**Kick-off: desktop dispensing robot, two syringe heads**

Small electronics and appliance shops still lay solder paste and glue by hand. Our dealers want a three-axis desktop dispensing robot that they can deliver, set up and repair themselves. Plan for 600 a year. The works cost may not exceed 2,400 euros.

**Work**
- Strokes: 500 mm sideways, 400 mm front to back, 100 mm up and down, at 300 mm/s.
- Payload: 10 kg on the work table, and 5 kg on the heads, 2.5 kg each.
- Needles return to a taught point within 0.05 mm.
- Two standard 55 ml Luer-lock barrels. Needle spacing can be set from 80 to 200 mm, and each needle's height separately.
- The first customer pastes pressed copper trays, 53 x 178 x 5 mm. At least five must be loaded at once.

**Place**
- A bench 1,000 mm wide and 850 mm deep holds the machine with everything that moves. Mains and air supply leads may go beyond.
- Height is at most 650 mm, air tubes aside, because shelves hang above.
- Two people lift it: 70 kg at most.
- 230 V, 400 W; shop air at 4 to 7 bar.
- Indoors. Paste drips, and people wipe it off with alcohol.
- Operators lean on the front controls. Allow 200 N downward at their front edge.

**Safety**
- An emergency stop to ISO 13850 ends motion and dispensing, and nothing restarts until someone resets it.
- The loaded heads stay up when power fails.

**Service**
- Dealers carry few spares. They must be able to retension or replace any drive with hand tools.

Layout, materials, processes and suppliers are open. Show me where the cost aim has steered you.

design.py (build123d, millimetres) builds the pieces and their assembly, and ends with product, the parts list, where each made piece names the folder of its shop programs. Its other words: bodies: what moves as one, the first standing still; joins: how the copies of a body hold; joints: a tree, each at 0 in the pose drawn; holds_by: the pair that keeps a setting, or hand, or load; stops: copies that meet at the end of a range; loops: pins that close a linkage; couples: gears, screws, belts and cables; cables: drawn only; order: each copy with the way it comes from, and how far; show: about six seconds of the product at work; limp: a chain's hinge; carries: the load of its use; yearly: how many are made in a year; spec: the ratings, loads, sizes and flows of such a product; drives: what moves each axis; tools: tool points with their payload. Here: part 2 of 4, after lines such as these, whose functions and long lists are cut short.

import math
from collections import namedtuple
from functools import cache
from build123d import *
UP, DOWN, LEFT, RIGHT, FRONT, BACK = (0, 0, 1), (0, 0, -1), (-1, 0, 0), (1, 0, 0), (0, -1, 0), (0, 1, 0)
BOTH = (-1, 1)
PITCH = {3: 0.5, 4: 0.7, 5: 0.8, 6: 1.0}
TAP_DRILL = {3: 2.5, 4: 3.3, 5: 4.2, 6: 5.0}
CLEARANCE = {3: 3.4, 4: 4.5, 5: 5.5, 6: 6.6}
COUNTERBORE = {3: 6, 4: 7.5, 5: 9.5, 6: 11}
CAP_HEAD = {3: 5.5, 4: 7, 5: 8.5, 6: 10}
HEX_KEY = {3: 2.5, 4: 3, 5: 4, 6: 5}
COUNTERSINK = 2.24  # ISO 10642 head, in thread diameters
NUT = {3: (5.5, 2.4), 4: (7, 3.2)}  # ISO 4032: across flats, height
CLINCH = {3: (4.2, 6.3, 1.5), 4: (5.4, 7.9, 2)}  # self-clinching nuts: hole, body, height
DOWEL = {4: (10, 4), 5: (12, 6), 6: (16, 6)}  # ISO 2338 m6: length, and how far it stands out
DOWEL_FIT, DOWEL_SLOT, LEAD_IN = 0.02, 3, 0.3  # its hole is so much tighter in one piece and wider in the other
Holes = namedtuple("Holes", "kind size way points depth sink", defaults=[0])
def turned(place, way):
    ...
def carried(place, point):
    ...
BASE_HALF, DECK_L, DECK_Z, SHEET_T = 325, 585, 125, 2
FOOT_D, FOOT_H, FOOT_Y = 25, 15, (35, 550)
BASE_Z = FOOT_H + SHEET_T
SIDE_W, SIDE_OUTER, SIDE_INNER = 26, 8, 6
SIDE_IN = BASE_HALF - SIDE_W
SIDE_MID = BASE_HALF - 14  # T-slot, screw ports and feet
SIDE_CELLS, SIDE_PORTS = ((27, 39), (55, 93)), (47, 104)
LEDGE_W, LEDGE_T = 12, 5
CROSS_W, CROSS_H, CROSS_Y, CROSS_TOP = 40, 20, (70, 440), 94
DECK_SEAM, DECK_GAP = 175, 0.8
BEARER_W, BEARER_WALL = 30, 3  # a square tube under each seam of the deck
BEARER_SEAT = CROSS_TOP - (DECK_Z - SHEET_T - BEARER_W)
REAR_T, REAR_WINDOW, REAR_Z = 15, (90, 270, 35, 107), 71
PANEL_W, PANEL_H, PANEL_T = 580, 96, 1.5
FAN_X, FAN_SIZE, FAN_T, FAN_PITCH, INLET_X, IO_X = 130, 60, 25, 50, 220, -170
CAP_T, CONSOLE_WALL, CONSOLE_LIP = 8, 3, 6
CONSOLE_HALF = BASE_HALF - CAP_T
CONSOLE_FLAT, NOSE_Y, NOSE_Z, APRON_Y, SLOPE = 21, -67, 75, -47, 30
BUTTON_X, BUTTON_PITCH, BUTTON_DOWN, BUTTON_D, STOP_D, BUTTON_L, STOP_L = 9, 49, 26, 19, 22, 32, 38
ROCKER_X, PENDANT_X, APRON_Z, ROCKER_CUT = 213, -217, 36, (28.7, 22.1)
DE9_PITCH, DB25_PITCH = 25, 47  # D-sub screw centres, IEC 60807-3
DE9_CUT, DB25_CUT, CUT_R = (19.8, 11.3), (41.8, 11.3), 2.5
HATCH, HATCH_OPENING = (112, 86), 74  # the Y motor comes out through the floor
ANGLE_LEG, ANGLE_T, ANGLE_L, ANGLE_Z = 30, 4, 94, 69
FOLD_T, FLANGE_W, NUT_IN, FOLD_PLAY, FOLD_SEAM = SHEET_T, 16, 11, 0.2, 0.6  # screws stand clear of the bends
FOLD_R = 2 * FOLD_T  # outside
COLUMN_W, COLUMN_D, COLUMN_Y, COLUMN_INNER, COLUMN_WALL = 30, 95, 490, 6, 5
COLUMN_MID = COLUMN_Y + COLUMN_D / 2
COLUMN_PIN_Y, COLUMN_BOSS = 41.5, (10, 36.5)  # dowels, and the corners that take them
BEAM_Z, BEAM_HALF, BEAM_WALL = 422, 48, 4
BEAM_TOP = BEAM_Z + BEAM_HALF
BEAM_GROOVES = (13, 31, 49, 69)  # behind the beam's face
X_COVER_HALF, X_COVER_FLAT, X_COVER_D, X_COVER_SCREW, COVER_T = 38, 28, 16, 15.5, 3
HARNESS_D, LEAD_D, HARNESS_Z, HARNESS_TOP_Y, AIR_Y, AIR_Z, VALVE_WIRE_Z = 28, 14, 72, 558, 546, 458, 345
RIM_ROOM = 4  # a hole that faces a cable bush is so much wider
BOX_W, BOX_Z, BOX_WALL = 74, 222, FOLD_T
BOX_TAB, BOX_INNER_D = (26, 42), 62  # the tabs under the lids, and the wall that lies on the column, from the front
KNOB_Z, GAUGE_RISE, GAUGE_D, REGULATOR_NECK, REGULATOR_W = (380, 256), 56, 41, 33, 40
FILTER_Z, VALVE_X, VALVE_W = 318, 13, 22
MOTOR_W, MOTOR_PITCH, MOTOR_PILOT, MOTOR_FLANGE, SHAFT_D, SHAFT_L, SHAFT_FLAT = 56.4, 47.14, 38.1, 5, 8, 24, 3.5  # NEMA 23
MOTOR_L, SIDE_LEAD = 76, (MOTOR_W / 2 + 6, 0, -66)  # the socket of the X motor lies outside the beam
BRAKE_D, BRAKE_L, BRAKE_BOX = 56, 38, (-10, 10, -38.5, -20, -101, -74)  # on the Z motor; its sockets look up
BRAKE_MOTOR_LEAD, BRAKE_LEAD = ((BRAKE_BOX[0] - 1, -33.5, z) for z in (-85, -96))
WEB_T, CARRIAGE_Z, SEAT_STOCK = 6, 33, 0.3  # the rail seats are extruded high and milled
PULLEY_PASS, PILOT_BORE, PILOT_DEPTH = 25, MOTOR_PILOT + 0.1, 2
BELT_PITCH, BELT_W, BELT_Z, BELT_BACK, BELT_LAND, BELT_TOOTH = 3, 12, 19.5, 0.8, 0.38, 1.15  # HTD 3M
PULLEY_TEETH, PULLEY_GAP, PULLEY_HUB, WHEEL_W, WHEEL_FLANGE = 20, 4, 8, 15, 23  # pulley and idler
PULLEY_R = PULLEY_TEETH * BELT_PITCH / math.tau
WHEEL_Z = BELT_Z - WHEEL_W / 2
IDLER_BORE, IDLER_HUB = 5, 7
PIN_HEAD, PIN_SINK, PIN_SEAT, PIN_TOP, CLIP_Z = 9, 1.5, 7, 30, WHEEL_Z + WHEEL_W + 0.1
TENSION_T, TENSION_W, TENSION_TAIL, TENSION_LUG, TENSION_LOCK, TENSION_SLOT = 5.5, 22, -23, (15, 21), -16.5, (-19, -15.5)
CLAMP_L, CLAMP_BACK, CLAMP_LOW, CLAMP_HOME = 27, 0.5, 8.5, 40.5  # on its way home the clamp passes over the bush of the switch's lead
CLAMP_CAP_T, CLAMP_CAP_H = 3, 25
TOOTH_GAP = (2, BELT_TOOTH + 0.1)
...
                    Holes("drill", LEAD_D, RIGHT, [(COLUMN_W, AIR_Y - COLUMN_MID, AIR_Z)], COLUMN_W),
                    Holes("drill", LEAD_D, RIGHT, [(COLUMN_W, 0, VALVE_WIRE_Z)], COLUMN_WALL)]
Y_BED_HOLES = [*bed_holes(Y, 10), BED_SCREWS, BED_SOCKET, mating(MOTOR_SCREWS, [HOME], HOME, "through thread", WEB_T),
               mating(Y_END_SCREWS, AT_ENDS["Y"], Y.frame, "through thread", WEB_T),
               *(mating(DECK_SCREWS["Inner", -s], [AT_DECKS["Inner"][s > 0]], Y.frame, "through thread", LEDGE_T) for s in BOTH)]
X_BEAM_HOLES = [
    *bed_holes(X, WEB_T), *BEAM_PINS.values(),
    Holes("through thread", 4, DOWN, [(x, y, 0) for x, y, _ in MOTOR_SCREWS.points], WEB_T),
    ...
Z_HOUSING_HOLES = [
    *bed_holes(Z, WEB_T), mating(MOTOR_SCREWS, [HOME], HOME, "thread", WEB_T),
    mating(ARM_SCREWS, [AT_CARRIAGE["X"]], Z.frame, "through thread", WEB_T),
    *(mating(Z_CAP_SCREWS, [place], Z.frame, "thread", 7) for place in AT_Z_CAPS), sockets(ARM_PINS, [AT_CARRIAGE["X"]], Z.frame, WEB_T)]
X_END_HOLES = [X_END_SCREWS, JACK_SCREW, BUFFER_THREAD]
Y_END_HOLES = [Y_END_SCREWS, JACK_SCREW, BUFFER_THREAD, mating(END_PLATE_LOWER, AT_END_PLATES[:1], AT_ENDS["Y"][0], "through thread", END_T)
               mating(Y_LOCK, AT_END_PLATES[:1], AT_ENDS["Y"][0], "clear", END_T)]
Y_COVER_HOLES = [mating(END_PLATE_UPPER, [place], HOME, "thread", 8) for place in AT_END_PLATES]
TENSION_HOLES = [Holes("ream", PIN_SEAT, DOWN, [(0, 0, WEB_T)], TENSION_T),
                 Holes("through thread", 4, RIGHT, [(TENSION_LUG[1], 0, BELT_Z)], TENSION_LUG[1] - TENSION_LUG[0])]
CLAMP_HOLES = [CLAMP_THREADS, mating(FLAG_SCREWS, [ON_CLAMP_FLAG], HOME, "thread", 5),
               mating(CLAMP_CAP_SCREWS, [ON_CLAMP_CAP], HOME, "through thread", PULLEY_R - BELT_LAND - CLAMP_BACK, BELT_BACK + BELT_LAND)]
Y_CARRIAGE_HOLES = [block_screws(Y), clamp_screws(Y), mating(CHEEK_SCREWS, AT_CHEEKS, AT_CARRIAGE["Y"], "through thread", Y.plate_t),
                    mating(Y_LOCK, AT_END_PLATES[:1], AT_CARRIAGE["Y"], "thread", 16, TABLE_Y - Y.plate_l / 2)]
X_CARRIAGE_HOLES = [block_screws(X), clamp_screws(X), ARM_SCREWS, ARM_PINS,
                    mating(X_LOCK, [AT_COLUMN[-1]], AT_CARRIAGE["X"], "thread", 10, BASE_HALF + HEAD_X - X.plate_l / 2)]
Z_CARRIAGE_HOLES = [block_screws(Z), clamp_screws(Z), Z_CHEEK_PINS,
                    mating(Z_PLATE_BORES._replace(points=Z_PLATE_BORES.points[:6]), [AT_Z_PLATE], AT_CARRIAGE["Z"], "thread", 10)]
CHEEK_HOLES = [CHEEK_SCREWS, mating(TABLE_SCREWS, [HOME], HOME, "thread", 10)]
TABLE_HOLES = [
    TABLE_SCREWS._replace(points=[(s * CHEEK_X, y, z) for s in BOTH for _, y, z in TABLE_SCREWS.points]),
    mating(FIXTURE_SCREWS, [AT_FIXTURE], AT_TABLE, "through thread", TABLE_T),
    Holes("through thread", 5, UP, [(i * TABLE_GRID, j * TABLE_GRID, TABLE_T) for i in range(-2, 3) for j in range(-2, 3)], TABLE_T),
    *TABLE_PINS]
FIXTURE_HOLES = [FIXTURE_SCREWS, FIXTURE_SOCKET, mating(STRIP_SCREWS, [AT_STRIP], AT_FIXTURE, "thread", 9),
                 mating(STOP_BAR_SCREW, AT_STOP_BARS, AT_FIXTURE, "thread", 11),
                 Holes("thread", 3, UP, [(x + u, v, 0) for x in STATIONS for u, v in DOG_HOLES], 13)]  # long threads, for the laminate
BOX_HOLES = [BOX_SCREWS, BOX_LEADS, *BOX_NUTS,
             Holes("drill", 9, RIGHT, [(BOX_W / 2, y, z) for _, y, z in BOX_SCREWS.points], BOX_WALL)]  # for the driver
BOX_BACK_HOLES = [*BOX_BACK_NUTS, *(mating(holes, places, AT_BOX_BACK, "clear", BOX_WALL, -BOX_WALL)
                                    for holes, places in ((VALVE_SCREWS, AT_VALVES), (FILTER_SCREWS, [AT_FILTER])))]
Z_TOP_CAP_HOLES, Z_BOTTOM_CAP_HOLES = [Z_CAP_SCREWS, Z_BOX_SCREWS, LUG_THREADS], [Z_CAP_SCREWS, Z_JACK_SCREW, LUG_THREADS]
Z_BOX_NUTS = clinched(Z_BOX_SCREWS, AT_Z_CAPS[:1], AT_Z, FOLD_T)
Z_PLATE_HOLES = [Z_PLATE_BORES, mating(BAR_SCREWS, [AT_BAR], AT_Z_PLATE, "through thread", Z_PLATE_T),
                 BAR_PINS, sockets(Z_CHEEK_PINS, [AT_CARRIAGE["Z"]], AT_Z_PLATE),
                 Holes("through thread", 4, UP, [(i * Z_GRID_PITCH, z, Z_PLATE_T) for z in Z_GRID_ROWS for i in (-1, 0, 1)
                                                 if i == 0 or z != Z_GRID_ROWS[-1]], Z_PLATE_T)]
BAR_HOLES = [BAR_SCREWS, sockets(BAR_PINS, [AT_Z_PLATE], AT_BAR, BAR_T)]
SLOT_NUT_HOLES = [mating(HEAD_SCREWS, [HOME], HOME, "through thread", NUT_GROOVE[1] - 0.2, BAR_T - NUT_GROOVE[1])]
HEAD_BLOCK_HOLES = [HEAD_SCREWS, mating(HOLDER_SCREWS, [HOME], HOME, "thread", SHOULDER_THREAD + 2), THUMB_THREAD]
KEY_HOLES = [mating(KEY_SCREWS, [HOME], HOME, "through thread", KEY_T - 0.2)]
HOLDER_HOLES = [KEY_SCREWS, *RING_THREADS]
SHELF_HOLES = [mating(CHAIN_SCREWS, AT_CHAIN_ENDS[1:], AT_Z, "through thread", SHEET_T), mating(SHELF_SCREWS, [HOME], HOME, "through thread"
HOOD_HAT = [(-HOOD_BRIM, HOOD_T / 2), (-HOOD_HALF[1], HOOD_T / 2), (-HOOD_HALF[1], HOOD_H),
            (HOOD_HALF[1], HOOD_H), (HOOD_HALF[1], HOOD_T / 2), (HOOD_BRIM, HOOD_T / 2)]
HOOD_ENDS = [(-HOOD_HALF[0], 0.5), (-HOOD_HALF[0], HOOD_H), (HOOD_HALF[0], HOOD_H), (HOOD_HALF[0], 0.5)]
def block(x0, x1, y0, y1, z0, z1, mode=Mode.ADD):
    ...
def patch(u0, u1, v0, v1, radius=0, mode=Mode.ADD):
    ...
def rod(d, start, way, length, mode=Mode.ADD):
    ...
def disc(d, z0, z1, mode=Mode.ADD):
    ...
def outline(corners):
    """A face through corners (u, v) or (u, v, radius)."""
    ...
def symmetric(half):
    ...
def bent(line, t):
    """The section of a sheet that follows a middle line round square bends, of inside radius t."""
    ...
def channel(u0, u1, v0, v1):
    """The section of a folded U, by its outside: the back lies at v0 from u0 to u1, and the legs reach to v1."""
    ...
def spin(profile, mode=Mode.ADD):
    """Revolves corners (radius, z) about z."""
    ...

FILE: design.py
def ports(points, thread):
    with Locations(*points):
        Circle(TAP_DRILL[thread] / 2, mode=Mode.SUBTRACT)


def hole_profile(holes):
    size, depth = holes.size, holes.depth
    r = CLEARANCE[size] / 2 if holes.kind in ("clear", "counterbore", "countersink") else size / 2
    mouth = [(r + LEAD_IN, 0), (r, -LEAD_IN)] if "ream" in holes.kind else [(r, 0)]
    if holes.kind in ("thread", "blind ream"):
        core, run_out = (TAP_DRILL[size] / 2, 2.5 * PITCH[size]) if holes.kind == "thread" else (r, 1)
        return mouth + [(r, -depth), (core, -depth), (core, -depth - run_out), (0, -depth - run_out - core / math.tan(math.radians(70)))]
    if holes.kind == "counterbore":
        mouth = [(COUNTERBORE[size] / 2, 0), (COUNTERBORE[size] / 2, -holes.sink), (r, -holes.sink)]
    if holes.kind == "countersink":
        mouth = [(COUNTERSINK * size / 2, 0), (r, r - COUNTERSINK * size / 2)]
    return mouth + [(r, -depth), (0, -depth)]


def drill(*table):
    for holes in table:
        half = Face(Wire.make_polygon([(r, 0, z) for r, z in [(0, 0)] + hole_profile(holes)]))
        with Locations(*[Plane(p, z_dir=holes.way) for p in holes.points]):
            add(Solid.revolve(half, 360, Axis.Z), mode=Mode.SUBTRACT)


def dowel_slot(socket):
    """Takes the second of two dowels that stand far apart, and leaves it free along x."""
    with BuildSketch(Plane(socket.points[0], RIGHT, socket.way)) as slot:
        SlotCenterToCenter(DOWEL_SLOT, socket.size)
    extrude(slot.sketch, -socket.depth, mode=Mode.SUBTRACT)


# ---------------------------------------------------------------- base

def side_section(s):
    with BuildSketch(Plane.XZ) as section:
        patch(s * SIDE_IN, s * BASE_HALF, BASE_Z, DECK_Z, 0.5)
        patch(s * (SIDE_IN - LEDGE_W), s * SIDE_IN, DECK_Z - SHEET_T - LEDGE_T, DECK_Z - SHEET_T)
        for low, high in SIDE_CELLS:
            patch(s * (SIDE_IN + SIDE_INNER), s * (BASE_HALF - SIDE_OUTER), low, high, 2, Mode.SUBTRACT)
        patch(s * SIDE_MID - 3, s * SIDE_MID + 3, DECK_Z - 3, DECK_Z, mode=Mode.SUBTRACT)  # T-slot, 6 wide
        patch(s * SIDE_MID - 6, s * SIDE_MID + 6, DECK_Z - 9, DECK_Z - 2.5, 1, Mode.SUBTRACT)
        ports([(s * SIDE_MID, z) for z in SIDE_PORTS], 6)
    return section.sketch


def base_side(s):
    with BuildPart() as side:
        extrude(side_section(s), DECK_L, dir=BACK)
        rod(HARNESS_D, (s * SIDE_IN, COLUMN_MID, HARNESS_Z), (s, 0, 0), SIDE_INNER, Mode.SUBTRACT)
        rod(HARNESS_D + RIM_ROOM, (s * BASE_HALF, COLUMN_MID, HARNESS_Z), (-s, 0, 0), SIDE_W / 2, Mode.SUBTRACT)
        drill(*SIDE_HOLES[s])
    return side.part


def make_left_side():
    return base_side(-1)


def make_right_side():
    return base_side(1)


def make_cross_member():
    with BuildPart() as member:
        block(-SIDE_IN, SIDE_IN, -CROSS_W / 2, CROSS_W / 2, -CROSS_H, 0)
        with BuildSketch(), GridLocations(2 * DECK_SEAM, 0, 2, 1):
            Rectangle(BEARER_W + 0.5, CROSS_W)
        extrude(amount=-BEARER_SEAT, mode=Mode.SUBTRACT)
        drill(*CROSS_HOLES)
    return member.part


def make_rear_wall():
    with BuildPart() as wall:
        with BuildSketch(Plane.XZ):
            patch(-BASE_HALF, BASE_HALF, BASE_Z, DECK_Z)
            for s in BOTH:
                patch(s * REAR_WINDOW[0], s * REAR_WINDOW[1], *REAR_WINDOW[2:], 9, Mode.SUBTRACT)
        extrude(amount=-REAR_T)
        drill(*REAR_HOLES)
    return wall.part


def make_rear_panel():
    with BuildPart() as panel:
        with BuildSketch():
            RectangleRounded(PANEL_W, PANEL_H, 3)
            with Locations((INLET_X, 0)):
                RectangleRounded(27.5, 31.5, 2, mode=Mode.SUBTRACT)  # IEC 60320 C14 with fuse drawer
            with Locations((IO_X, 0)):
                RectangleRounded(*DB25_CUT, CUT_R, mode=Mode.SUBTRACT)
                SlotCenterToCenter(DB25_PITCH, CLEARANCE[3], mode=Mode.SUBTRACT)
            for y in range(-21, 22, 7):  # fan grille
                with Locations((FAN_X, y)):
                    SlotOverall(2 * round(math.sqrt(27 ** 2 - y ** 2)), 4, mode=Mode.SUBTRACT)
        extrude(amount=PANEL_T)
        drill(*PANEL_HOLES)
    return panel.part


def make_floor_panel():
    with BuildPart() as floor:
        with BuildSketch():
            patch(2 - BASE_HALF, BASE_HALF - 2, APRON_Y + 6, DECK_L + REAR_T - 2, 4)
            with Locations((0, 35)), GridLocations(14, 0, 21, 1):  # air intake
                SlotOverall(50, 4, rotation=90, mode=Mode.SUBTRACT)
            with Locations(Y_MOTOR[:2]):
                RectangleRounded(HATCH_OPENING, HATCH_OPENING, 4, mode=Mode.SUBTRACT)
        extrude(amount=SHEET_T)
        drill(*FLOOR_HOLES)
    return floor.part


def make_floor_hatch():
    with BuildPart() as hatch:
        with BuildSketch():
            RectangleRounded(*HATCH, 4)
        extrude(amount=PANEL_T)
        drill(HATCH_SCREWS)
    return hatch.part


def deck_panel(name):
    near, far = DECKS[name]
    with BuildPart() as deck:
        with BuildSketch():
            RectangleRounded(far - near - DECK_GAP, DECK_L - DECK_GAP, 1)
        extrude(amount=SHEET_T)
        drill(*(DECK_SCREWS[name, s] for s in BOTH))
    return deck.part


def make_inner_deck_panel():
    return deck_panel("Inner")


def make_outer_deck_panel():
    return deck_panel("Outer")


def make_deck_bearer():
    with BuildPart() as bearer:
        with BuildSketch(Plane.XZ.offset(-1)), Locations((0, -BEARER_W / 2)):
            Rectangle(BEARER_W, BEARER_W)
            Rectangle(BEARER_W - 2 * BEARER_WALL, BEARER_W - 2 * BEARER_WALL, mode=Mode.SUBTRACT)
        extrude(amount=2 - DECK_L)
        drill(*BEARER_HOLES)
    return bearer.part


def console_outline(inset=0):
    """The console from the side; with an inset, the room inside its wall."""
    slope = math.radians(SLOPE)
    knee = (inset * math.tan(slope / 2) - CONSOLE_FLAT, DECK_Z - inset)
    nose = NOSE_Y + inset
    return outline([(0, knee[1]), (*knee, 6 - inset), (nose, knee[1] - (knee[0] - nose) * math.tan(slope), 7 - inset), (nose, NOSE_Z + inset, 4 - inset),
                    (APRON_Y + inset, NOSE_Z + inset, 3.5 + inset), (APRON_Y + inset, BASE_Z + inset, 4 - inset), (0, BASE_Z + inset)])


def console_section():
    with BuildSketch(Plane.YZ) as section:
        add(console_outline())
        add(console_outline(CONSOLE_WALL), mode=Mode.SUBTRACT)
        patch(-CONSOLE_LIP, 0, DECK_Z - 27, DECK_Z)  # lips for the corner brackets
        patch(-CONSOLE_LIP, 0, BASE_Z, BASE_Z + 23)
        with Locations(*CONSOLE_PORTS):
            RectangleRounded(10, 10, 1)
        ports(CONSOLE_PORTS, 4)
    return section.sketch


def make_console():
    with BuildPart() as console:
        extrude(console_section(), CONSOLE_HALF, both=True)
        for place in AT_CONTROLS:
            rod((STOP_D if place is AT_STOP else BUTTON_D) + 0.3, carried(place, UP), turned(place, DOWN), CONSOLE_WALL + 1.5, Mode.SUBTRACT)
        with BuildSketch(Plane.XZ.offset(-APRON_Y)):
            with Locations((ROCKER_X, APRON_Z)):
                RectangleRounded(*ROCKER_CUT, CUT_R)
            with Locations((PENDANT_X, APRON_Z)):
                RectangleRounded(*DE9_CUT, CUT_R)
        extrude(amount=-CONSOLE_WALL, mode=Mode.SUBTRACT)
        drill(*CONSOLE_HOLES)
    return console.part


def end_cap(s):
    with BuildPart() as cap:
        extrude(Plane.YZ.offset(s * CONSOLE_HALF) * console_outline(), s * CAP_T)
        drill(END_CAP_SCREWS[s])
    return cap.part


def make_left_end_cap():
    return end_cap(-1)


def make_right_end_cap():
    return end_cap(1)


def make_corner_bracket():
    with BuildPart() as bracket:
        with BuildSketch():
            patch(0, ANGLE_LEG, 0, ANGLE_T)
            patch(0, ANGLE_T, 0, ANGLE_LEG)
        extrude(amount=ANGLE_L / 2, both=True)
        drill(*ANGLE_HOLES)
    return bracket.part


# ---------------------------------------------------------------- belt drive

def motor_seat():
    disc(PILOT_BORE, 0, PILOT_DEPTH, Mode.SUBTRACT)  # NEMA 23 pilot
    disc(PULLEY_PASS, 0, WEB_T, Mode.SUBTRACT)


def rail_seat(a, stock):
    """The corners of a bed's section under a rail, from the outside in."""
    seat, outer = CARRIAGE_Z - a.rail.top, a.rail_y + a.rail.w / 2
    return [(outer + 1, seat), (outer, seat + stock)] * (stock > 0) + [(outer - a.rail.w, seat + stock)]


def make_tension_block():
    with BuildPart() as slide:
        with BuildSketch(Plane.XY.offset(WEB_T)):
            patch(TENSION_TAIL, TENSION_LUG[1], -TENSION_W / 2, TENSION_W / 2)
            with Locations((sum(TENSION_SLOT) / 2, 0)):
                SlotCenterToCenter(TENSION_SLOT[1] - TENSION_SLOT[0], CLEARANCE[4], mode=Mode.SUBTRACT)
        extrude(amount=TENSION_T)
        block(*TENSION_LUG, -TENSION_W / 2, TENSION_W / 2, WEB_T, BELT_Z + 5)
        disc(PIN_HEAD + 0.5, WEB_T, WEB_T + PIN_SINK, Mode.SUBTRACT)
        drill(*TENSION_HOLES)
    return slide.part


PIN_PROFILE = [(0, WEB_T + 0.3), (PIN_HEAD / 2, WEB_T + 0.3), (PIN_HEAD / 2, WEB_T + PIN_SINK), (PIN_SEAT / 2 + 0.02, WEB_T + PIN_SINK),  # 0.04 press fit
               (PIN_SEAT / 2 + 0.02, WHEEL_Z - 0.3), (PIN_SEAT / 2 - 0.28, WHEEL_Z), (IDLER_BORE / 2, WHEEL_Z),
               (IDLER_BORE / 2, PIN_TOP - 0.4), (IDLER_BORE / 2 - 0.4, PIN_TOP), (0, PIN_TOP)]
CLIP_GROOVE = (4, CLIP_Z, CLIP_Z + 0.75)  # DIN 6799 size 4


def groove(d, z0, z1):
    spin([(d / 2, z0), (d, z0), (d, z1), (d / 2, z1)], Mode.SUBTRACT)


def make_idler_pin():
    with BuildPart() as pin:
        spin(PIN_PROFILE)
        groove(*CLIP_GROOVE)
    return pin.part


def make_belt_clamp():
    face = PULLEY_R - BELT_LAND
    with BuildPart() as clamp:
        with BuildSketch(Plane.XY.offset(CLAMP_LOW)):
            patch(-CLAMP_L / 2, CLAMP_L / 2, CLAMP_BACK, face)
            with Locations((0, face)), GridLocations(BELT_PITCH, 0, CLAMP_L // BELT_PITCH + 1, 1):
                Rectangle(TOOTH_GAP[0], 2 * TOOTH_GAP[1], mode=Mode.SUBTRACT)
        extrude(amount=CARRIAGE_Z - CLAMP_LOW)
        drill(*CLAMP_HOLES)
    return clamp.part


def make_clamp_cap():
    with BuildPart() as cap:
        with BuildSketch():
            RectangleRounded(CLAMP_L, CLAMP_CAP_H, 1.5)
        extrude(amount=CLAMP_CAP_T)
        drill(CLAMP_CAP_SCREWS)
    return cap.part


def make_home_flag():
    with BuildPart() as flag:
        with BuildSketch():
            patch(-FLAG_REACH, 10, -4.5, 4.5, 1)
        extrude(amount=FLAG_T)
        drill(FLAG_SCREWS)
    return flag.part


def end_block(half, screws, table, spanner=False):
    with BuildPart() as end:
        block(-END_T, 0, -half, half, WEB_T, WEB_T + screws.depth)
        if spanner:
            block(-SPANNER_WAY[1], 0, -SPANNER_WAY[0] / 2, SPANNER_WAY[0] / 2, WEB_T, WEB_T + screws.depth, Mode.SUBTRACT)
        drill(*table)
    return end.part


# ---------------------------------------------------------------- Y axis, table and fixture

def y_bed_section(stock=0):
    seat, foot, deck = CARRIAGE_Z - Y.rail.top, CROSS_TOP - Y_MOTOR[2], DECK_Z - SHEET_T - Y_MOTOR[2]
    shoulder, wall, ledge = Y.rail_y - Y.rail.w / 2, Y_COVER_HALF, Y_COVER_HALF + LEDGE_W
    return Plane.YZ.offset(Y.ends[0]) * outline(symmetric([
        (29.5, 0, 0.5), (29.5, foot), (BED_HALF, foot, 1), (BED_HALF, foot + BED_FLANGE, 1), (wall, foot + BED_FLANGE, 2), (wall, deck - LEDGE_T, 1),
        (ledge, deck - LEDGE_T, 1), (ledge, deck), (wall, deck), (wall, CARRIAGE_Z - 2, 1), (wall - 4, CARRIAGE_Z - 2, 1), (wall - 4, seat, 2),
        *rail_seat(Y, stock), (shoulder, WEB_T)]))


def make_y_bed():
    with BuildPart() as bed:
        extrude(y_bed_section(), DECK_L, dir=RIGHT)
        motor_seat()
        drill(*Y_BED_HOLES)
        dowel_slot(BED_SLOT)
    return bed.part


def make_y_end_block():
    return end_block(50, Y_END_SCREWS, Y_END_HOLES, spanner=True)


def y_cover_section():
    low, boss = Y_COVER_TOP - Y_COVER_SKIRT, Y_COVER_PORT[0] - 3.5
    with BuildSketch(Plane.XZ) as section:
        add(outline(symmetric([(Y_COVER_HALF, Y_COVER_TOP, 1.5), (Y_COVER_HALF, low, 0.5), (Y_COVER_HALF - COVER_T, low, 0.5),
                               (Y_COVER_HALF - COVER_T, low + 2), (boss, low + 2, 2), (boss, Y_COVER_TOP - COVER_T, 1)])))
    return section.sketch


def make_y_cover():
    with BuildPart() as cover:
        extrude(y_cover_section(), DECK_L, dir=BACK)
        drill(*Y_COVER_HOLES)
    return cover.part


def make_y_end_plate():
    with BuildPart() as plate:
        with BuildSketch():
            patch(-Y_COVER_HALF, Y_COVER_HALF, DECK_Z + 0.3, Y_COVER_TOP, 1.5)
        extrude(amount=SHEET_T)
        drill(END_PLATE_UPPER, END_PLATE_LOWER, Y_LOCK)
    return plate.part


def make_y_carriage():
    with BuildPart() as carriage:
        with BuildSketch():
            RectangleRounded(Y.plate_l, 2 * CHEEK_X + CHEEK_T, 1)
        extrude(amount=Y.plate_t)
        drill(*Y_CARRIAGE_HOLES)
    return carriage.part


def make_saddle_cheek():
    with BuildPart() as cheek:
        block(-CHEEK_T / 2, CHEEK_T / 2, -Y.plate_l / 2, Y.plate_l / 2, -CHEEK_H, 0)
        drill(*CHEEK_HOLES)
    return cheek.part


def make_table_plate():
    with BuildPart() as table:
        with BuildSketch():
            RectangleRounded(TABLE_W, TABLE_W, 5)
        extrude(amount=TABLE_T)
        chamfer(table.edges().group_by(Axis.Z)[-1], TABLE_CHAMFER)
        drill(*TABLE_HOLES)
    return table.part


def make_fixture():
    half = FIXTURE_W / 2
    with BuildPart() as fixture:
        block(-half, half, 0, FIXTURE_D, -FIXTURE_T, 0)
        block(-half, half, *CHANNEL, -CHANNEL_DEPTH, 0, Mode.SUBTRACT)
        for x in STATIONS:
            block(x - GROOVE_W / 2 - 0.1, x + GROOVE_W / 2 + 0.1, 0, FIXTURE_D, -GROOVE_DEPTH, 0, Mode.SUBTRACT)
        drill(*FIXTURE_HOLES)
        dowel_slot(FIXTURE_SLOT)
    return fixture.part


def make_fixture_corner():
    """Locates the back strip endways."""
    with BuildPart() as corner:
        block(-CORNER_L / 2, CORNER_L / 2, -STRIP_W / 2, STRIP_W / 2, 0, FENCE_H)
    return corner.part


def make_back_strip():
    with BuildPart() as strip:
        block(-STRIP_L / 2, STRIP_L / 2, -STRIP_W / 2, STRIP_W / 2, 0, FENCE_H)
        drill(STRIP_SCREWS)
    return strip.part


def make_work_stop():
    with BuildPart() as stop:
        block(-GROOVE_W / 2, GROOVE_W / 2, -STOP_BAR_L / 2, STOP_BAR_L / 2, 0, FENCE_H + GROOVE_DEPTH)
        drill(STOP_BAR_SCREW)
    return stop.part


def make_work_clamp():
    with BuildPart() as dog:
        with BuildSketch(), Locations((DOG_SLOT / 2, 0)):
            RectangleRounded(DOG_L, DOG_W, 1.5)
            SlotCenterToCenter(DOG_SLOT, 3.6, mode=Mode.SUBTRACT)
        extrude(amount=FENCE_H)
    return dog.part


def bead(x0, x1, y, r):
    """What a round-ended rod of radius r raises above the tray's underside."""
    with BuildPart() as ridge:
        with BuildSketch(Plane.XY.offset(BEAD_Z)), Locations(((x0 + x1) / 2, y)):
            SlotCenterToCenter(x1 - x0 - 2 * BEAD_R, 2 * r)
            Rectangle(x1 - x0, r, align=(Align.CENTER, Align.MAX), mode=Mode.SUBTRACT)
        revolve(axis=Axis((0, y, BEAD_Z), RIGHT))
        split(bisect_by=Plane.XY)
    return ridge.part


def workpiece(corners, oval_x, beads):
    """A tray with a rounded rim, a drawn collar round each oval window, and beads across its floor."""
    with BuildSketch() as outside:
        add(outline(corners))
        with Locations((oval_x, 0)), GridLocations(0, WORK_PITCH, 1, OVAL_COUNT):
            Ellipse(*(size / 2 for size in WORK_OVAL), mode=Mode.SUBTRACT)
    with BuildPart() as room:
        with BuildSketch(Plane.XY.offset(WORK_T)):
            add(outline(corners))
            offset(amount=-WORK_T)
            with Locations((oval_x, 0)), GridLocations(0, WORK_PITCH, 1, OVAL_COUNT):
                Ellipse(*(size / 2 + WORK_T for size in WORK_OVAL), mode=Mode.SUBTRACT)
        extrude(amount=WORK_H)
        fillet(room.edges().group_by(Axis.Z)[0], WORK_BEND - WORK_T)
    with BuildPart() as tray:
        extrude(outside.sketch, WORK_H)
        fillet(tray.edges().group_by(Axis.Z)[0], WORK_BEND)
        add(room.part, mode=Mode.SUBTRACT)
        fillet(tray.edges().group_by(Axis.Z)[-1], WORK_EDGE)
        add([bead(*line, BEAD_R) for line in beads])
        add([bead(*line, BEAD_R - WORK_T) for line in beads], mode=Mode.SUBTRACT)
    return tray.part


def make_lobed_workpiece():
    half = [(0, WORK_L / 2, WORK_CORNER), *LOBE]
    return workpiece(half + [(x, -y, r) for x, y, r in half[-2::-1]], LOBED_OVAL_X, [(x0, x1, s * y) for x0, x1, y in LOBED_BEADS for s in BOTH])


def make_straight_workpiece():
    half = [(x, WORK_L / 2, WORK_CORNER) for x in (0, WORK_W)]
    return workpiece(half + [(x, -y, r) for x, y, r in half[::-1]], WORK_W / 2, [(*STRAIGHT_BEAD, (k - OVAL_COUNT / 2) * WORK_PITCH) for k in range(1, OVAL_COUNT)])


# ---------------------------------------------------------------- gantry

def column_section(s):
    half, inner, outer = COLUMN_D / 2, s * COLUMN_INNER, s * (COLUMN_W - COLUMN_WALL)
    end = [(inner, COLUMN_BOSS[1], 0.5), (s * COLUMN_BOSS[0], COLUMN_BOSS[1], 1), (s * COLUMN_BOSS[0], half - COLUMN_WALL, 1),
           (s * 18, half - COLUMN_WALL, 1), (s * 18, half - 11, 1), (outer, half - 11, 0.5)]
    with BuildSketch(Plane.XY.offset(BASE_Z)) as section:
        patch(0, s * COLUMN_W, -half, half, 1)
        add(outline(end + [(x, -y, r) for x, y, r in end[::-1]]), mode=Mode.SUBTRACT)  # cable way
        with GridLocations(0, 74, 1, 2):  # two lines down the inner face
            Rectangle(2, 2, mode=Mode.SUBTRACT)
    return section.sketch

def column(s):
    with BuildPart() as post:
        extrude(column_section(s), BEAM_TOP - BASE_Z, dir=UP)
        rod(HARNESS_D, (0, 0, HARNESS_Z), (s, 0, 0), COLUMN_INNER, Mode.SUBTRACT)
        if s < 0:
            rod(HARNESS_D, (0, HARNESS_TOP_Y - COLUMN_MID, BEAM_Z), LEFT, COLUMN_INNER, Mode.SUBTRACT)
        drill(*COLUMN_HOLES[s])
    return post.part


def make_left_column():
    return column(-1)


def make_right_column():
    return column(1)


def make_column_cap():
    with BuildPart() as cap:
        with BuildSketch():
            patch(0, COLUMN_W, -COLUMN_D / 2, COLUMN_D / 2, 1)
        extrude(amount=SHEET_T)
        drill(COLUMN_CAP_SCREWS)
    return cap.part


def x_beam_section(stock=0):
    seat, inner, shoulder = CARRIAGE_Z - X.rail.top, BEAM_HALF - BEAM_WALL, X.rail_y - X.rail.w / 2
    with BuildSketch(Plane.YZ.offset(X.ends[0])) as section:
        add(outline(symmetric([(BEAM_HALF, BEAM_REAR, 1), (BEAM_HALF, BEAM_FACE, 1), (inner, BEAM_FACE, 1), (inner, seat, 1),
                               *rail_seat(X, stock), (shoulder, seat + 1.5), (16, seat + 1.5, 1), (16, WEB_T, 0.5)])))
        patch(-inner, inner, BEAM_REAR + BEAM_WALL, 0, 0.5, Mode.SUBTRACT)  # rear box for motor and cables
        for s in BOTH:
            patch(s * 20, s * 33.5, WEB_T, seat - WEB_T, 1, Mode.SUBTRACT)
            patch(s * 33.5, s * inner, BEAM_REAR + BEAM_WALL, BEAM_PORTS[1][1])  # takes the dowels
        with Locations(*BEAM_PORTS):
            RectangleRounded(11, 11, 0.5)
        ports(BEAM_PORTS, 6)
        with Locations(*[(-BEAM_HALF, BEAM_FACE - y) for y in BEAM_GROOVES]):
            Rectangle(2, 3, mode=Mode.SUBTRACT)
    return section.sketch


def make_x_beam():
    with BuildPart() as beam:
        extrude(x_beam_section(), 2 * BASE_HALF, dir=RIGHT)
        motor_seat()
        with BuildSketch(Plane(MOTOR_WINDOW_AT)):
            RectangleRounded(*MOTOR_WINDOW)
        extrude(amount=BEAM_WALL, mode=Mode.SUBTRACT)
        with BuildSketch(Plane.XZ.offset(BEAM_HALF)), Locations(CHAIN_WINDOW_AT[::2]):
            RectangleRounded(*CHAIN_WINDOW)
        extrude(amount=-BEAM_WALL, mode=Mode.SUBTRACT)
        drill(*X_BEAM_HOLES)
    return beam.part


def make_x_end_block():
    return end_block(15, X_END_SCREWS, X_END_HOLES)


def x_cover_section():
    def shell(t):
        half = [(0, X_COVER_HALF - t), (0.4 * t - 9, X_COVER_HALF - t, 6 - t), (t - X_COVER_D, X_COVER_FLAT - 0.4 * t, 8 - t)]
        return outline(half + [(c[0], -c[1], *c[2:]) for c in half[::-1]])

    with BuildSketch(Plane.YZ) as section:
        add(shell(0))
        add(shell(COVER_T), mode=Mode.SUBTRACT)
        for s in BOTH:  # ribs that bear on the columns under the screws
            patch(1 - X_COVER_D, 0, s * X_COVER_SCREW - 3, s * X_COVER_SCREW + 3, 0.5)
    return section.sketch


def make_x_cover():
    with BuildPart() as cover:
        extrude(x_cover_section(), BASE_HALF + COLUMN_W, both=True)
        drill(*X_COVER_SCREWS.values())
    return cover.part


def x_carriage_section():
    out = ARM_IN + ARM_T
    return Plane.YZ * outline(symmetric([(out, 0), (out, ARM_H - ARM_FLANGE, FLANGE_ROOT), (ARM_TIP, ARM_H - ARM_FLANGE), (ARM_TIP, ARM_H),
                                         (ARM_IN, ARM_H), (ARM_IN, X.plate_t, ARM_ROOT)]))


ARM_NOTCH = X.spread - X.rail.along / 2 - 4  # the arms are cut back for the block screws


def make_x_carriage():
    with BuildPart() as carriage:
        extrude(x_carriage_section(), X.plate_l / 2, both=True)
        for s in BOTH:
            block(s * ARM_L / 2, s * X.plate_l, -ARM_TIP, ARM_TIP, X.plate_t, ARM_H, Mode.SUBTRACT)
            with BuildSketch(Plane.XY.offset(X.plate_t)):
                patch(s * ARM_NOTCH, s * X.plate_l, -ARM_IN - 7, ARM_IN + 7, 5.5)
            extrude(amount=ARM_H, mode=Mode.SUBTRACT)
        drill(*X_CARRIAGE_HOLES)
    return carriage.part


def make_x_motor_cover():
    with BuildPart() as hood:
        extrude(Plane.YZ * bent(HOOD_HAT, HOOD_T), HOOD_HALF[0] - 2 * HOOD_T, both=True)
        extrude(Plane.XZ * bent(HOOD_ENDS, HOOD_T), HOOD_HALF[1] - 2 * HOOD_T, both=True)
        drill(HOOD_SCREWS)
    return hood.part


def make_regulator_box():
    half, relief = BOX_W / 2, FOLD_R + FOLD_T
    with BuildPart() as box:
        extrude(Plane.XY.offset(BOX_Z) * channel(-half, half, 0, COLUMN_D), BEAM_TOP - BOX_Z)
        with BuildSketch(Plane.YZ):
            for z in (BOX_Z, BEAM_TOP):
                patch(BOX_TAB[0] - FOLD_T, BOX_TAB[1] + FOLD_T, z - relief, z + relief)
        extrude(amount=half, both=True, mode=Mode.SUBTRACT)
        for s in BOTH:
            extrude(Plane.ZX.offset(BOX_TAB[0]) * channel(BOX_Z, BEAM_TOP, s * half, s * (half - FLANGE_W)), BOX_TAB[1] - BOX_TAB[0])
        block(-half, 0, BOX_INNER_D, COLUMN_D, BOX_Z, BEAM_TOP, Mode.SUBTRACT)
        for z in KNOB_Z:
            rod(REGULATOR_NECK + 0.5, (0, 0, z), BACK, BOX_WALL, Mode.SUBTRACT)
            rod(GAUGE_D + 0.5, (0, 0, z + GAUGE_RISE), BACK, BOX_WALL, Mode.SUBTRACT)
        drill(*BOX_HOLES)
        block(-half, 0, AIR_Y - COLUMN_Y, COLUMN_D, AIR_Z - BOX_LEADS.size / 2, AIR_Z + BOX_LEADS.size / 2, Mode.SUBTRACT)  # open to the rear
    return box.part


def make_box_lid():
    with BuildPart() as lid:
        extrude(outline(symmetric([(BOX_W / 2, -COLUMN_D / 2, FOLD_R), (BOX_W / 2, COLUMN_D / 2, 1)])), SHEET_T)
        drill(BOX_LID_SCREWS)
    return lid.part


def make_box_back():
    """A shallow pan that nests between the column and the box's outer wall."""
    left, right = FOLD_PLAY - BOX_W / 2, BOX_W / 2 - BOX_WALL - FOLD_PLAY
    with BuildPart() as back:
        extrude(Plane.YZ.offset(left + FOLD_R) * channel(BOX_Z, BEAM_TOP, 0, FLANGE_W), right - left - 2 * FOLD_R)
        extrude(Plane.XZ.offset(FOLD_R - BEAM_TOP) * channel(left, right, 0, FLANGE_W), BEAM_TOP - BOX_Z - 2 * FOLD_R)
        rod(16, (0, FILTER_Z, 0), UP, BOX_WALL, Mode.SUBTRACT)
        drill(*BOX_BACK_HOLES)
    return back.part


# ---------------------------------------------------------------- Z unit and heads

def z_housing_section(stock=0):
    seat, inner, shoulder = CARRIAGE_Z - Z.rail.top, Z_HALF - Z_WALL, Z.rail_y - Z.rail.w / 2
    with BuildSketch(Plane.YZ.offset(Z.ends[0])) as section:
        add(outline(symmetric([(Z_HALF, 0, 1), (Z_HALF, Z_DEPTH, 1), (inner, Z_DEPTH, 1), (inner, seat, 1), *rail_seat(Z, stock),
                               (shoulder, seat + 1), (Z_CHANNEL, seat + 1, 1), (Z_CHANNEL, WEB_T, 0.4)])))
        for s in BOTH:
            patch(s * 26.5, s * inner, WEB_T, seat - WEB_T, 2, Mode.SUBTRACT)
    return section.sketch


def make_z_housing():
    with BuildPart() as housing:
        extrude(z_housing_section(), Z_HIGH - Z_LOW, dir=RIGHT)
        motor_seat()
        drill(*Z_HOUSING_HOLES)
    return housing.part


def z_cap(rear, table):
    with BuildPart() as cap:
        extrude(outline(symmetric([(Z_HALF, rear, 1.5), (Z_HALF, -Z_DEPTH, 1.5), (Z_COVER_HALF + 1, -Z_DEPTH, 3.5),
                                   (Z_COVER_HALF, -Z_COVER_EDGE, 1), (Z_COVER_FLAT, -Z_COVER_CROWN, 30)])), CAP_T)
        face = COVER_T - Z_COVER_CROWN
        block(-LUG_HALF, LUG_HALF, face, face + LUG_T, -LUG_H, 0)  # carries the cover
        drill(*table)
    return cap.part


def make_z_top_cap():
    return z_cap(Z_BOX_D, Z_TOP_CAP_HOLES)


def make_z_bottom_cap():
    return z_cap(0, Z_BOTTOM_CAP_HOLES)


def z_cover_section():
    return Plane.XY.offset(Z_LOW) * outline(symmetric([
        (Z_COVER_FLAT, -Z_COVER_CROWN, 30), (Z_COVER_HALF, -Z_COVER_EDGE, 0.5),
        (Z_COVER_HALF, COVER_T - Z_COVER_EDGE, 0.5), (Z_COVER_FLAT - 0.5, COVER_T - Z_COVER_CROWN, 27)]))


def make_z_cover():
    with BuildPart() as cover:
        extrude(z_cover_section(), Z_HIGH - Z_LOW, dir=UP)
        drill(*Z_COVER_SCREWS)
    return cover.part


def make_z_motor_cover():
    """A floor and two walls with flanges under the top cap; the walls go on past the brake and are folded in to meet behind it."""
    (low, high), wall, brim, top = Z_TAIL_Z, Z_HALF - FOLD_T / 2, Z_HALF - FLANGE_W, Z_HIGH - FOLD_T / 2
    with BuildPart() as cover:
        extrude(Plane.XZ * bent(symmetric([(brim, top), (wall, top), (wall, Z_BOX_LOW + FOLD_T / 2)]), FOLD_T), Z_BOX_D, dir=BACK)
        extrude(Plane.XY.offset(low) * channel(-Z_HALF, Z_HALF, Z_TAIL_D, Z_BOX_D), high - low)
        with BuildSketch(Plane.XZ.offset(-Z_TAIL_D)):
            patch(-FOLD_SEAM / 2, FOLD_SEAM / 2, low, high)
            with Locations((0, Z_MOTOR[2])), GridLocations(12, 0, 4, 1):  # vents
                SlotOverall(36, 5, rotation=90)
        extrude(amount=FOLD_T, mode=Mode.SUBTRACT)
        drill(SHELF_SCREWS, Z_BOX_NUTS)
    return cover.part


def make_chain_bracket():
    """A shelf with a wall in front, a lip behind for the air tube, and a tab each side of it for the cover's screws."""
    (left, right), front, rear, level = SHELF_X, SHELF_Y + SHEET_T / 2, Z_TAIL_D - FOLD_T - SHEET_T / 2, SHELF_Z - SHEET_T / 2
    brim, root = Z_HALF - FLANGE_W - FOLD_SEAM, rear - FOLD_R
    with BuildPart() as bracket:
        block(left, right, SHELF_Y + FOLD_R, root, SHELF_Z - SHEET_T, SHELF_Z)
        extrude(Plane.YZ.offset(-brim) * bent([(front, Z_HIGH - FOLD_SEAM), (front, level), (root - FOLD_R, level)], SHEET_T), 2 * brim, dir=RIGHT)
        for x0, x1, rise in ((left, LIP_X[0] - SHEET_T, -FLANGE_W), (*LIP_X, LIP_H), (LIP_X[1] + SHEET_T, right, -FLANGE_W)):
            extrude(Plane.YZ.offset(x0) * bent([(root, level), (rear, level), (rear, SHELF_Z + rise)], SHEET_T), x1 - x0, dir=RIGHT)
        rod(GROMMET_HOLE, (*GROMMET_AT, SHELF_Z), DOWN, SHEET_T, Mode.SUBTRACT)
        drill(*SHELF_HOLES)
    return bracket.part


def z_carriage_section():
    top = Z_PLATE_BACK - CARRIAGE_Z
    return Plane.YZ * outline(symmetric([(Z_CHEEK[1], 0), (Z_CHEEK[1], top), (Z_CHEEK[0], top), (Z_CHEEK[0], Z.plate_t, CHEEK_ROOT)]))


def make_z_carriage():
    with BuildPart() as carriage:
        extrude(z_carriage_section(), Z.plate_l / 2, both=True)
        drill(*Z_CARRIAGE_HOLES)
    return carriage.part


def make_z_plate():
    with BuildPart() as plate:
        with BuildSketch():
            patch(-Z_PLATE_W / 2, Z_PLATE_W / 2, *Z_PLATE_Z, 4)
        extrude(amount=Z_PLATE_T)
        drill(*Z_PLATE_HOLES)
    return plate.part


def make_crossbar():
    half = BAR_L / 2
    with BuildPart() as bar:
        with BuildSketch():
            patch(-half, half, *BAR_Z, 2)
            with Locations((0, BAR_SLOT_Z)), GridLocations(sum(BAR_SLOT), 0, 2, 1):
                SlotCenterToCenter(BAR_SLOT[1] - BAR_SLOT[0], CLEARANCE[4], mode=Mode.SUBTRACT)
        extrude(amount=BAR_T)
        block(-half, half, *BAR_GUIDE, BAR_T - GUIDE_DEPTH, BAR_T, Mode.SUBTRACT)
        block(-half, half, BAR_SLOT_Z - NUT_GROOVE[0] / 2, BAR_SLOT_Z + NUT_GROOVE[0] / 2, 0, NUT_GROOVE[1], Mode.SUBTRACT)
        drill(*BAR_HOLES)
    return bar.part


def make_slot_nut():
    floor = BAR_FACE + BAR_T - NUT_GROOVE[1]
    with BuildPart() as nut:
        block(-HEAD_FLANGE_W / 2, HEAD_FLANGE_W / 2, floor, floor + NUT_GROOVE[1] - 0.2, BAR_SLOT_Z - 4, BAR_SLOT_Z + 4)
        drill(*SLOT_NUT_HOLES)
    return nut.part


def make_head_block():
    low, flange, top = HEAD_BLOCK_Z
    with BuildPart() as head:
        block(-HEAD_BLOCK_W / 2, HEAD_BLOCK_W / 2, HOLDER_BACK, BAR_FACE, low, top)
        with BuildSketch(Plane.XZ.offset(-BAR_FACE)):
            add(outline(symmetric([(HEAD_FLANGE_W / 2, top, 2), (HEAD_FLANGE_W / 2, flange, 2), (HEAD_BLOCK_W / 2, flange, 5.5), (HEAD_BLOCK_W / 2, low)])))
        extrude(amount=HEAD_FLANGE_T)
        block(-HEAD_FLANGE_W / 2, HEAD_FLANGE_W / 2, BAR_FACE, BAR_FACE + TONGUE_H, BAR_GUIDE[0] + TONGUE_PLAY, BAR_GUIDE[1] - TONGUE_PLAY)  # runs in the crossbar
        block(-KEY_W / 2, KEY_W / 2, HOLDER_BACK, HOLDER_BACK + KEY_T, low, top, Mode.SUBTRACT)
        drill(*HEAD_BLOCK_HOLES)
    return head.part


def make_height_key():
    with BuildPart() as key:
        block(0.04 - KEY_W / 2, KEY_W / 2 - 0.04, HOLDER_BACK, HOLDER_BACK + KEY_T - 0.2, *KEY_Z)
        drill(*KEY_HOLES)
    return key.part


def ring_front(flats):
    half, corner = flats / 2, flats / 2 * math.tan(math.radians(22.5))
    return symmetric([(half, -corner), (corner, -half)])


def ring_outline(flats):
    return outline([(flats / 2, HOLDER_BACK), *ring_front(flats), (-flats / 2, HOLDER_BACK)])


def make_syringe_holder():
    with BuildPart() as holder:
        with BuildSketch(Plane.XZ.offset(-HOLDER_BACK)):
            add(outline(symmetric([(UPPER_RING[1] / 2, UPPER_RING[0] + RING_T), (UPPER_RING[1] / 2, 292, 60),
                                   (LOWER_RING[1] / 2, 252, 20), (LOWER_RING[1] / 2, LOWER_RING[0])])))
            with Locations(*[(x, z) for x, _, z in HOLDER_SCREWS.points]):  # the needles are levelled in these
                SlotCenterToCenter(LEVELLING, SHOULDER_D + SHOULDER_PLAY, rotation=90, mode=Mode.SUBTRACT)
        extrude(amount=HOLDER_BACK - HOLDER_FACE)
        for z, flats, bore in (UPPER_RING, LOWER_RING):
            extrude(Plane.XY.offset(z) * ring_outline(flats), RING_T)
            top = z + RING_T
            spin([(0, z), (bore / 2, z), (bore / 2, top - RING_LEAD_IN), (bore / 2 + RING_LEAD_IN, top), (0, top)], Mode.SUBTRACT)
        drill(*HOLDER_HOLES)
    return holder.part


def make_motion_board():
    with BuildPart() as board:
        block(-BOARD_W / 2, BOARD_W / 2, -BOARD_D / 2, BOARD_D / 2, 0, BOARD_T)
        drill(BOARD_SCREWS)
    return board.part


# ---------------------------------------------------------------- standard parts

def hexagon(flats, z0, z1, mode=Mode.ADD):
    with BuildSketch(Plane.XY.offset(z0)) as sketch:
        RegularPolygon(flats / 2, 6, major_radius=False)
    extrude(sketch.sketch, z1 - z0, mode=mode)


@cache
def make_screw(standard, d, length):
    r, cap = d / 2, CAP_HEAD[d] / 2
    head, key = {"ISO4762": ([(r, 0), (cap, 0), (cap, 0.9 * d), (cap - 0.1 * d, d)], HEX_KEY[d]),
                 "ISO7380": ([(r, 0), (0.95 * d, 0), (0.95 * d, 0.08 * d), (0.7 * d, 0.44 * d, 0.8 * d), (0.42 * d, 0.55 * d)], (d + 1) / 2),
                 "ISO10642": ([(r, r - COUNTERSINK * r), (COUNTERSINK * r, 0)], (d + 1) / 2),
                 "ISO4026": ([(r, 0)], r)}[standard]
    top = head[-1][1]
    with BuildPart() as screw:
        spin([(0, -length), (0.8 * r, -length), (r, 0.2 * r - length), *head, (0, top)])
        hexagon(key, top - 0.4 * d, top, Mode.SUBTRACT)
    return screw.part


@cache
def make_nut(d):
    with BuildPart() as nut:
        hexagon(NUT[d][0], 0, NUT[d][1])
        disc(d, 0, NUT[d][1], Mode.SUBTRACT)
    return nut.part


def make_hexagon_bolt():
    with BuildPart() as bolt:
        hexagon(7, 0, 2.8)
        disc(4, -14, 0)
    return bolt.part


def make_shoulder_screw():
    r, head = SHOULDER_D / 2, SHOULDER_L + 3
    with BuildPart() as screw:
        spin([(0, -SHOULDER_THREAD), (1.2, -SHOULDER_THREAD), (1.5, 0.3 - SHOULDER_THREAD), (1.5, 0), (r, 0), (r, SHOULDER_L),
              (3.5, SHOULDER_L), (3.5, head - 0.3), (3.2, head), (0, head)])
        hexagon(2, head - 1.5, head, Mode.SUBTRACT)
    return screw.part


def make_soft_tip():
    with BuildPart() as tip:
        spin([(0, 0), (SOFT_TIP_D / 2, 0), (SOFT_TIP_D / 2, -SOFT_TIP_L, 0.6), (0, -SOFT_TIP_L)])
    return tip.part


def make_clinch_nut(d):
    hole, body, height = CLINCH[d]
    with BuildPart() as nut:
        spin([(d / 2, -0.9), (hole / 2, -0.9), (hole / 2, 0), (body / 2, 0), (body / 2, height), (d / 2, height)])
    return nut.part


@cache
def make_ring(outer, bore, height):
    """A washer, hub, collar or ring nut."""
    with BuildPart() as ring:
        disc(outer, 0, height)
        disc(bore, 0, height, Mode.SUBTRACT)
    return ring.part


def make_bush(hole, length):
    """Lines a cable hole; its barbed fingers snap out behind the wall."""
    r, bore, barb = hole / 2 - 0.04, hole / 2 - 1, -length - 0.3
    with BuildPart() as bush:
        spin([(bore, barb - 1.6), (r - 0.3, barb - 1.6), (r + 0.45, barb), (r, barb), (r, 0), (r + 1.5, 0), (r + 1.5, 0.6), (bore, 0.6, 0.8)])
        with BuildSketch(Plane.XY.offset(barb + 5.5)), PolarLocations(r, 6):
            Rectangle(4, 1)
        extrude(amount=-8, mode=Mode.SUBTRACT)
    return bush.part


def make_grommet():
    bore, neck, rim, low = GROMMET_BORE / 2, GROMMET_HOLE / 2, GROMMET_D / 2, -SHEET_T - GROMMET_LIP
    with BuildPart() as grommet:
        spin([(bore, low, 0.4), (rim, low, 0.8), (rim, -SHEET_T), (neck, -SHEET_T), (neck, 0), (rim, 0), (rim, GROMMET_LIP, 0.8), (bore, GROMMET_LIP, 0.4)])
    return grommet.part


def make_e_clip():
    with BuildPart() as clip:
        disc(9, 0, 0.7)
        disc(CLIP_GROOVE[0], 0, 0.7, Mode.SUBTRACT)
        block(0, 5, -1.7, 1.7, 0, 0.7, Mode.SUBTRACT)
    return clip.part


def make_dowel(d):
    length, end = DOWEL[d][0], d / 10
    with BuildPart() as dowel:
        spin([(0, 0), (d / 2 - end, 0), (d / 2, end), (d / 2, length - end), (d / 2 - end, length), (0, length)])
    return dowel.part


def make_standoff():
    with BuildPart() as standoff:
        hexagon(5.5, 0, STANDOFF_H)
        disc(3, 0, STANDOFF_H, Mode.SUBTRACT)
    return standoff.part


def make_thumb_screw():
    with BuildPart() as screw:
        spin([(0, -THUMB_L), (1.6, -THUMB_L), (2, 0.4 - THUMB_L), (2, 0), (3.5, 0), (3.5, 2), (5.5, 2, 1), (5.5, 8, 1), (0, 8)])
    return screw.part


def rubber_stud(d, height, thread, length):
    with BuildPart() as pad:
        spin([(0, 0), (d / 2, 0), (d / 2, height, 1.5), (0, height)])
        if length:
            disc(thread, -length, 0)
    return pad.part


def make_foot():
    return rubber_stud(FOOT_D, FOOT_H, 6, 18)


def make_buffer():
    return rubber_stud(BUFFER_D, BUFFER_L, 4, BUFFER_STUD)


def make_z_buffer():
    return rubber_stud(BUFFER_D, BUFFER_L, 0, 0)


# ---------------------------------------------------------------- bought drive parts

def rail_section(rail, play):
    w, h = rail.w / 2 + play, rail.h
    waist = w - rail.w / 11
    return Plane.YZ * outline(symmetric([(w, 0), (w, 0.45 * h), (waist, 0.58 * h), (waist, 0.68 * h), (w, 0.8 * h), (w, h + play)]))


def make_rail(a):
    with BuildPart() as rail:
        extrude(rail_section(a.rail, 0), a.rail_l / 2, both=True)
        drill(rail_screws(a))
    return rail.part


def block_threads(rail):
    return Holes("through thread", rail.screw, UP, [(i * rail.along / 2, j * rail.across / 2, rail.top) for i in BOTH for j in BOTH], rail.deep)


def make_ball_block(rail):
    with BuildPart() as runner:
        block(-rail.steel_l / 2, rail.steel_l / 2, -rail.block_w / 2, rail.block_w / 2, rail.gap, rail.top)
        block(-rail.block_l / 2, rail.block_l / 2, 0.4 - rail.block_w / 2, rail.block_w / 2 - 0.4, rail.gap, rail.top - 0.5)  # end caps with wipers
        extrude(rail_section(rail, 0.05), rail.block_l, both=True, mode=Mode.SUBTRACT)
        drill(block_threads(rail))
    return runner.part


def make_motor(brake=False):
    with BuildPart() as motor:
        with BuildSketch():
            RectangleRounded(MOTOR_W, MOTOR_W, 4)
        extrude(amount=-MOTOR_L)
        with BuildSketch(Plane.XY.offset(-MOTOR_FLANGE)), GridLocations(MOTOR_PITCH + 10, MOTOR_PITCH + 10, 2, 2):
            RectangleRounded(20, 20, 4.8)
        extrude(amount=-MOTOR_L, mode=Mode.SUBTRACT)
        disc(MOTOR_PILOT, 0, 1.6)
        if brake:
            disc(BRAKE_D, -MOTOR_L - BRAKE_L, -MOTOR_L)
            block(*BRAKE_BOX)
            for (x, y, z), half in ((BRAKE_MOTOR_LEAD, 7), (BRAKE_LEAD, 3)):  # keyed sockets
                block(x, BRAKE_BOX[0], y - 4, y + 4, z - half, z + half)
        else:
            block(MOTOR_W / 2, SIDE_LEAD[0], -7, 7, SIDE_LEAD[2] - 4, SIDE_LEAD[2] + 4)  # keyed socket
        disc(SHAFT_D + 0.1, -4, 2, Mode.SUBTRACT)
        disc(30.4, 7.9 - MOTOR_L, -3.9, Mode.SUBTRACT)
        drill(MOTOR_SCREWS)
    return motor.part


def make_rotor():
    with BuildPart() as rotor:
        spin([(0, 8 - MOTOR_L), (15, 8 - MOTOR_L), (15, -4), (SHAFT_D / 2, -4), (SHAFT_D / 2, SHAFT_L - 0.5), (SHAFT_D / 2 - 0.5, SHAFT_L), (0, SHAFT_L)])
        block(SHAFT_FLAT, SHAFT_D, -SHAFT_D, SHAFT_D, PULLEY_GAP, SHAFT_L, Mode.SUBTRACT)
        block(-SHAFT_D, SHAFT_D, SHAFT_FLAT, SHAFT_D, PULLEY_GAP, SHAFT_L, Mode.SUBTRACT)
    return rotor.part


PULLEY_THREADS = [Holes("through thread", 4, way, [(8 * way[0], 8 * way[1], PULLEY_HUB / 2)], 8 - SHAFT_FLAT + 0.1) for way in (RIGHT, BACK)]


def toothed_wheel(z):
    with BuildSketch(Plane.XY.offset(z)) as teeth:
        Circle(PULLEY_R - BELT_LAND)
        with PolarLocations(PULLEY_R - BELT_LAND, PULLEY_TEETH):
            SlotOverall(2.6, 2, mode=Mode.SUBTRACT)
    extrude(teeth.sketch, WHEEL_W)
    for low in (z, z + WHEEL_W - 1):
        disc(WHEEL_FLANGE, low, low + 1)


def make_pulley():
    with BuildPart() as pulley:
        toothed_wheel(PULLEY_HUB)
        disc(16, 0, PULLEY_HUB)
        disc(SHAFT_D, 0, PULLEY_HUB + WHEEL_W, Mode.SUBTRACT)
        drill(*PULLEY_THREADS)
    return pulley.part


def make_idler():
    with BuildPart() as idler:
        toothed_wheel(0)
        disc(IDLER_HUB + 0.1, 0, WHEEL_W, Mode.SUBTRACT)
        for low in (0, WHEEL_W - 0.4):  # shields of its two ball bearings
            disc(12, low, low + 0.4, Mode.SUBTRACT)
    return idler.part


def make_belt(a):
    wrap = math.pi * PULLEY_R

    def on_belt(s, out):
        """The point s along the pitch line from where the clamped run leaves the pulley, and out from it."""
        if s < 0:
            angle = min(-s, wrap) / PULLEY_R
            return Vector(s + angle * PULLEY_R, PULLEY_R + out).rotate(Axis.Z, math.degrees(angle))
        angle = min(max(s - a.span, 0), wrap) / PULLEY_R
        return Vector(a.span, 0) + Vector(s - a.span - angle * PULLEY_R, PULLEY_R + out).rotate(Axis.Z, -math.degrees(angle))

    first, last = -wrap, a.span + wrap
    teeth = range(-round(last / BELT_PITCH), round(last / BELT_PITCH))
    tooth = [(-0.9, 0), (-0.4, BELT_TOOTH), (0.4, BELT_TOOTH), (0.9, 0)]
    inside = Wire.make_polygon([on_belt(k * BELT_PITCH + u, -BELT_LAND - h) for k in teeth for u, h in tooth])
    with BuildPart() as belt:
        with BuildLine() as back:
            drive = ThreePointArc(*[on_belt(s, BELT_BACK) for s in (first, first / 2, 0)])
            idle = ThreePointArc(*[on_belt(s, BELT_BACK) for s in (a.span, (a.span + last) / 2, last)])
            Line(drive @ 1, idle @ 0)
            Line(idle @ 1, drive @ 0)
        extrude(Face(back.wire(), [inside]), BELT_W, dir=UP)
    return belt.part


def link_plates(x, way, y0, y1):
    """A pair of side plates round the pivot at x, that run toward way."""
    with BuildSketch(Plane.XZ) as plate:
        with Locations((x, 0)):
            Circle(LINK_H / 2)
        patch(x, x + way * (LINK_PITCH / 2 + 0.5), -LINK_H / 2, LINK_H / 2)
    for s in BOTH:
        extrude(Pos(0, s * y0, 0) * plate.sketch, y1 - y0, dir=(0, s, 0))


def link(x0, x1, pins_at, eyes_at):
    """Side walls from x0 to x1, inner plates with pins behind them, outer plates with eyes ahead."""
    half, r = LINK_W / 2, LINK_H / 2
    for s in BOTH:
        block(x0, x1, s * (half - 4.3), s * half, -r, r)
    for x in {pins_at, eyes_at} - {None}:
        rod(LINK_H + 0.6, (x, -half, 0), BACK, LINK_W, Mode.SUBTRACT)
    if eyes_at is not None:
        link_plates(eyes_at, -1, half - 1.9, half)
        rod(6.2, (eyes_at, -half, 0), BACK, LINK_W, Mode.SUBTRACT)
    if pins_at is not None:
        link_plates(pins_at, 1, half - 4, half - 2)
        for s in BOTH:
            rod(6, (pins_at, s * (half - 2), 0), (0, s, 0), 1.4)


def make_chain_link():
    inner, r = LINK_W / 2 - 4.3, LINK_H / 2
    with BuildPart() as piece:
        link(6, LINK_PITCH - 6, 0, LINK_PITCH)
        block(0.3, LINK_PITCH - 0.3, -inner, inner, -r, 1.5 - r)
        block(4, LINK_PITCH - 4, -inner, inner, r - 1.5, r)
    return piece.part


def make_chain_end(moving):
    half, r = LINK_W / 2, LINK_H / 2
    way = 1 if moving else -1
    with BuildPart() as end:
        link(*sorted((way * 6, way * 14)), *((0, None) if moving else (None, 0)))
        with BuildSketch(Plane.XZ):
            add(outline([(way * 13, -r), (way * CHAIN_END_L, -r), (way * CHAIN_END_L, 3, 2), (way * 20, 4), (way * 13, r)]))
        extrude(amount=half, both=True)
        block(way * 12, way * CHAIN_END_L, 4.3 - half, half - 4.3, 3 - r, r, Mode.SUBTRACT)
        drill(CHAIN_SCREWS._replace(points=[(-way * x, y, z) for x, y, z in CHAIN_SCREWS.points]))
    return end.part


# ---------------------------------------------------------------- bought electric parts

def make_push_button():
    with BuildPart() as button:
        spin([(0, -BUTTON_L), (8, -BUTTON_L), (8, -18), (BUTTON_D / 2, -18), (BUTTON_D / 2, 0), (11, 0), (11, 0.7), (9, 2), (7.8, 2),
              (7.8, 1), (6.6, 1), (6.6, 2), (0, 2)])
    return button.part


def make_button_nut():
    with BuildPart() as nut:
        hexagon(22, 0, 3)
        disc(BUTTON_D, 0, 3, Mode.SUBTRACT)
    return nut.part


def make_stop_button():
    with BuildPart() as stop:
        spin([(0, -18), (STOP_D / 2, -18), (STOP_D / 2, 1), (13, 1), (13, 6), (9, 6), (9, 10), (15, 10), (15, 18, 2), (7, 20, 20), (0, 20)])
        block(-7.5, 7.5, -7.5, 7.5, -STOP_L, -18)
    return stop.part
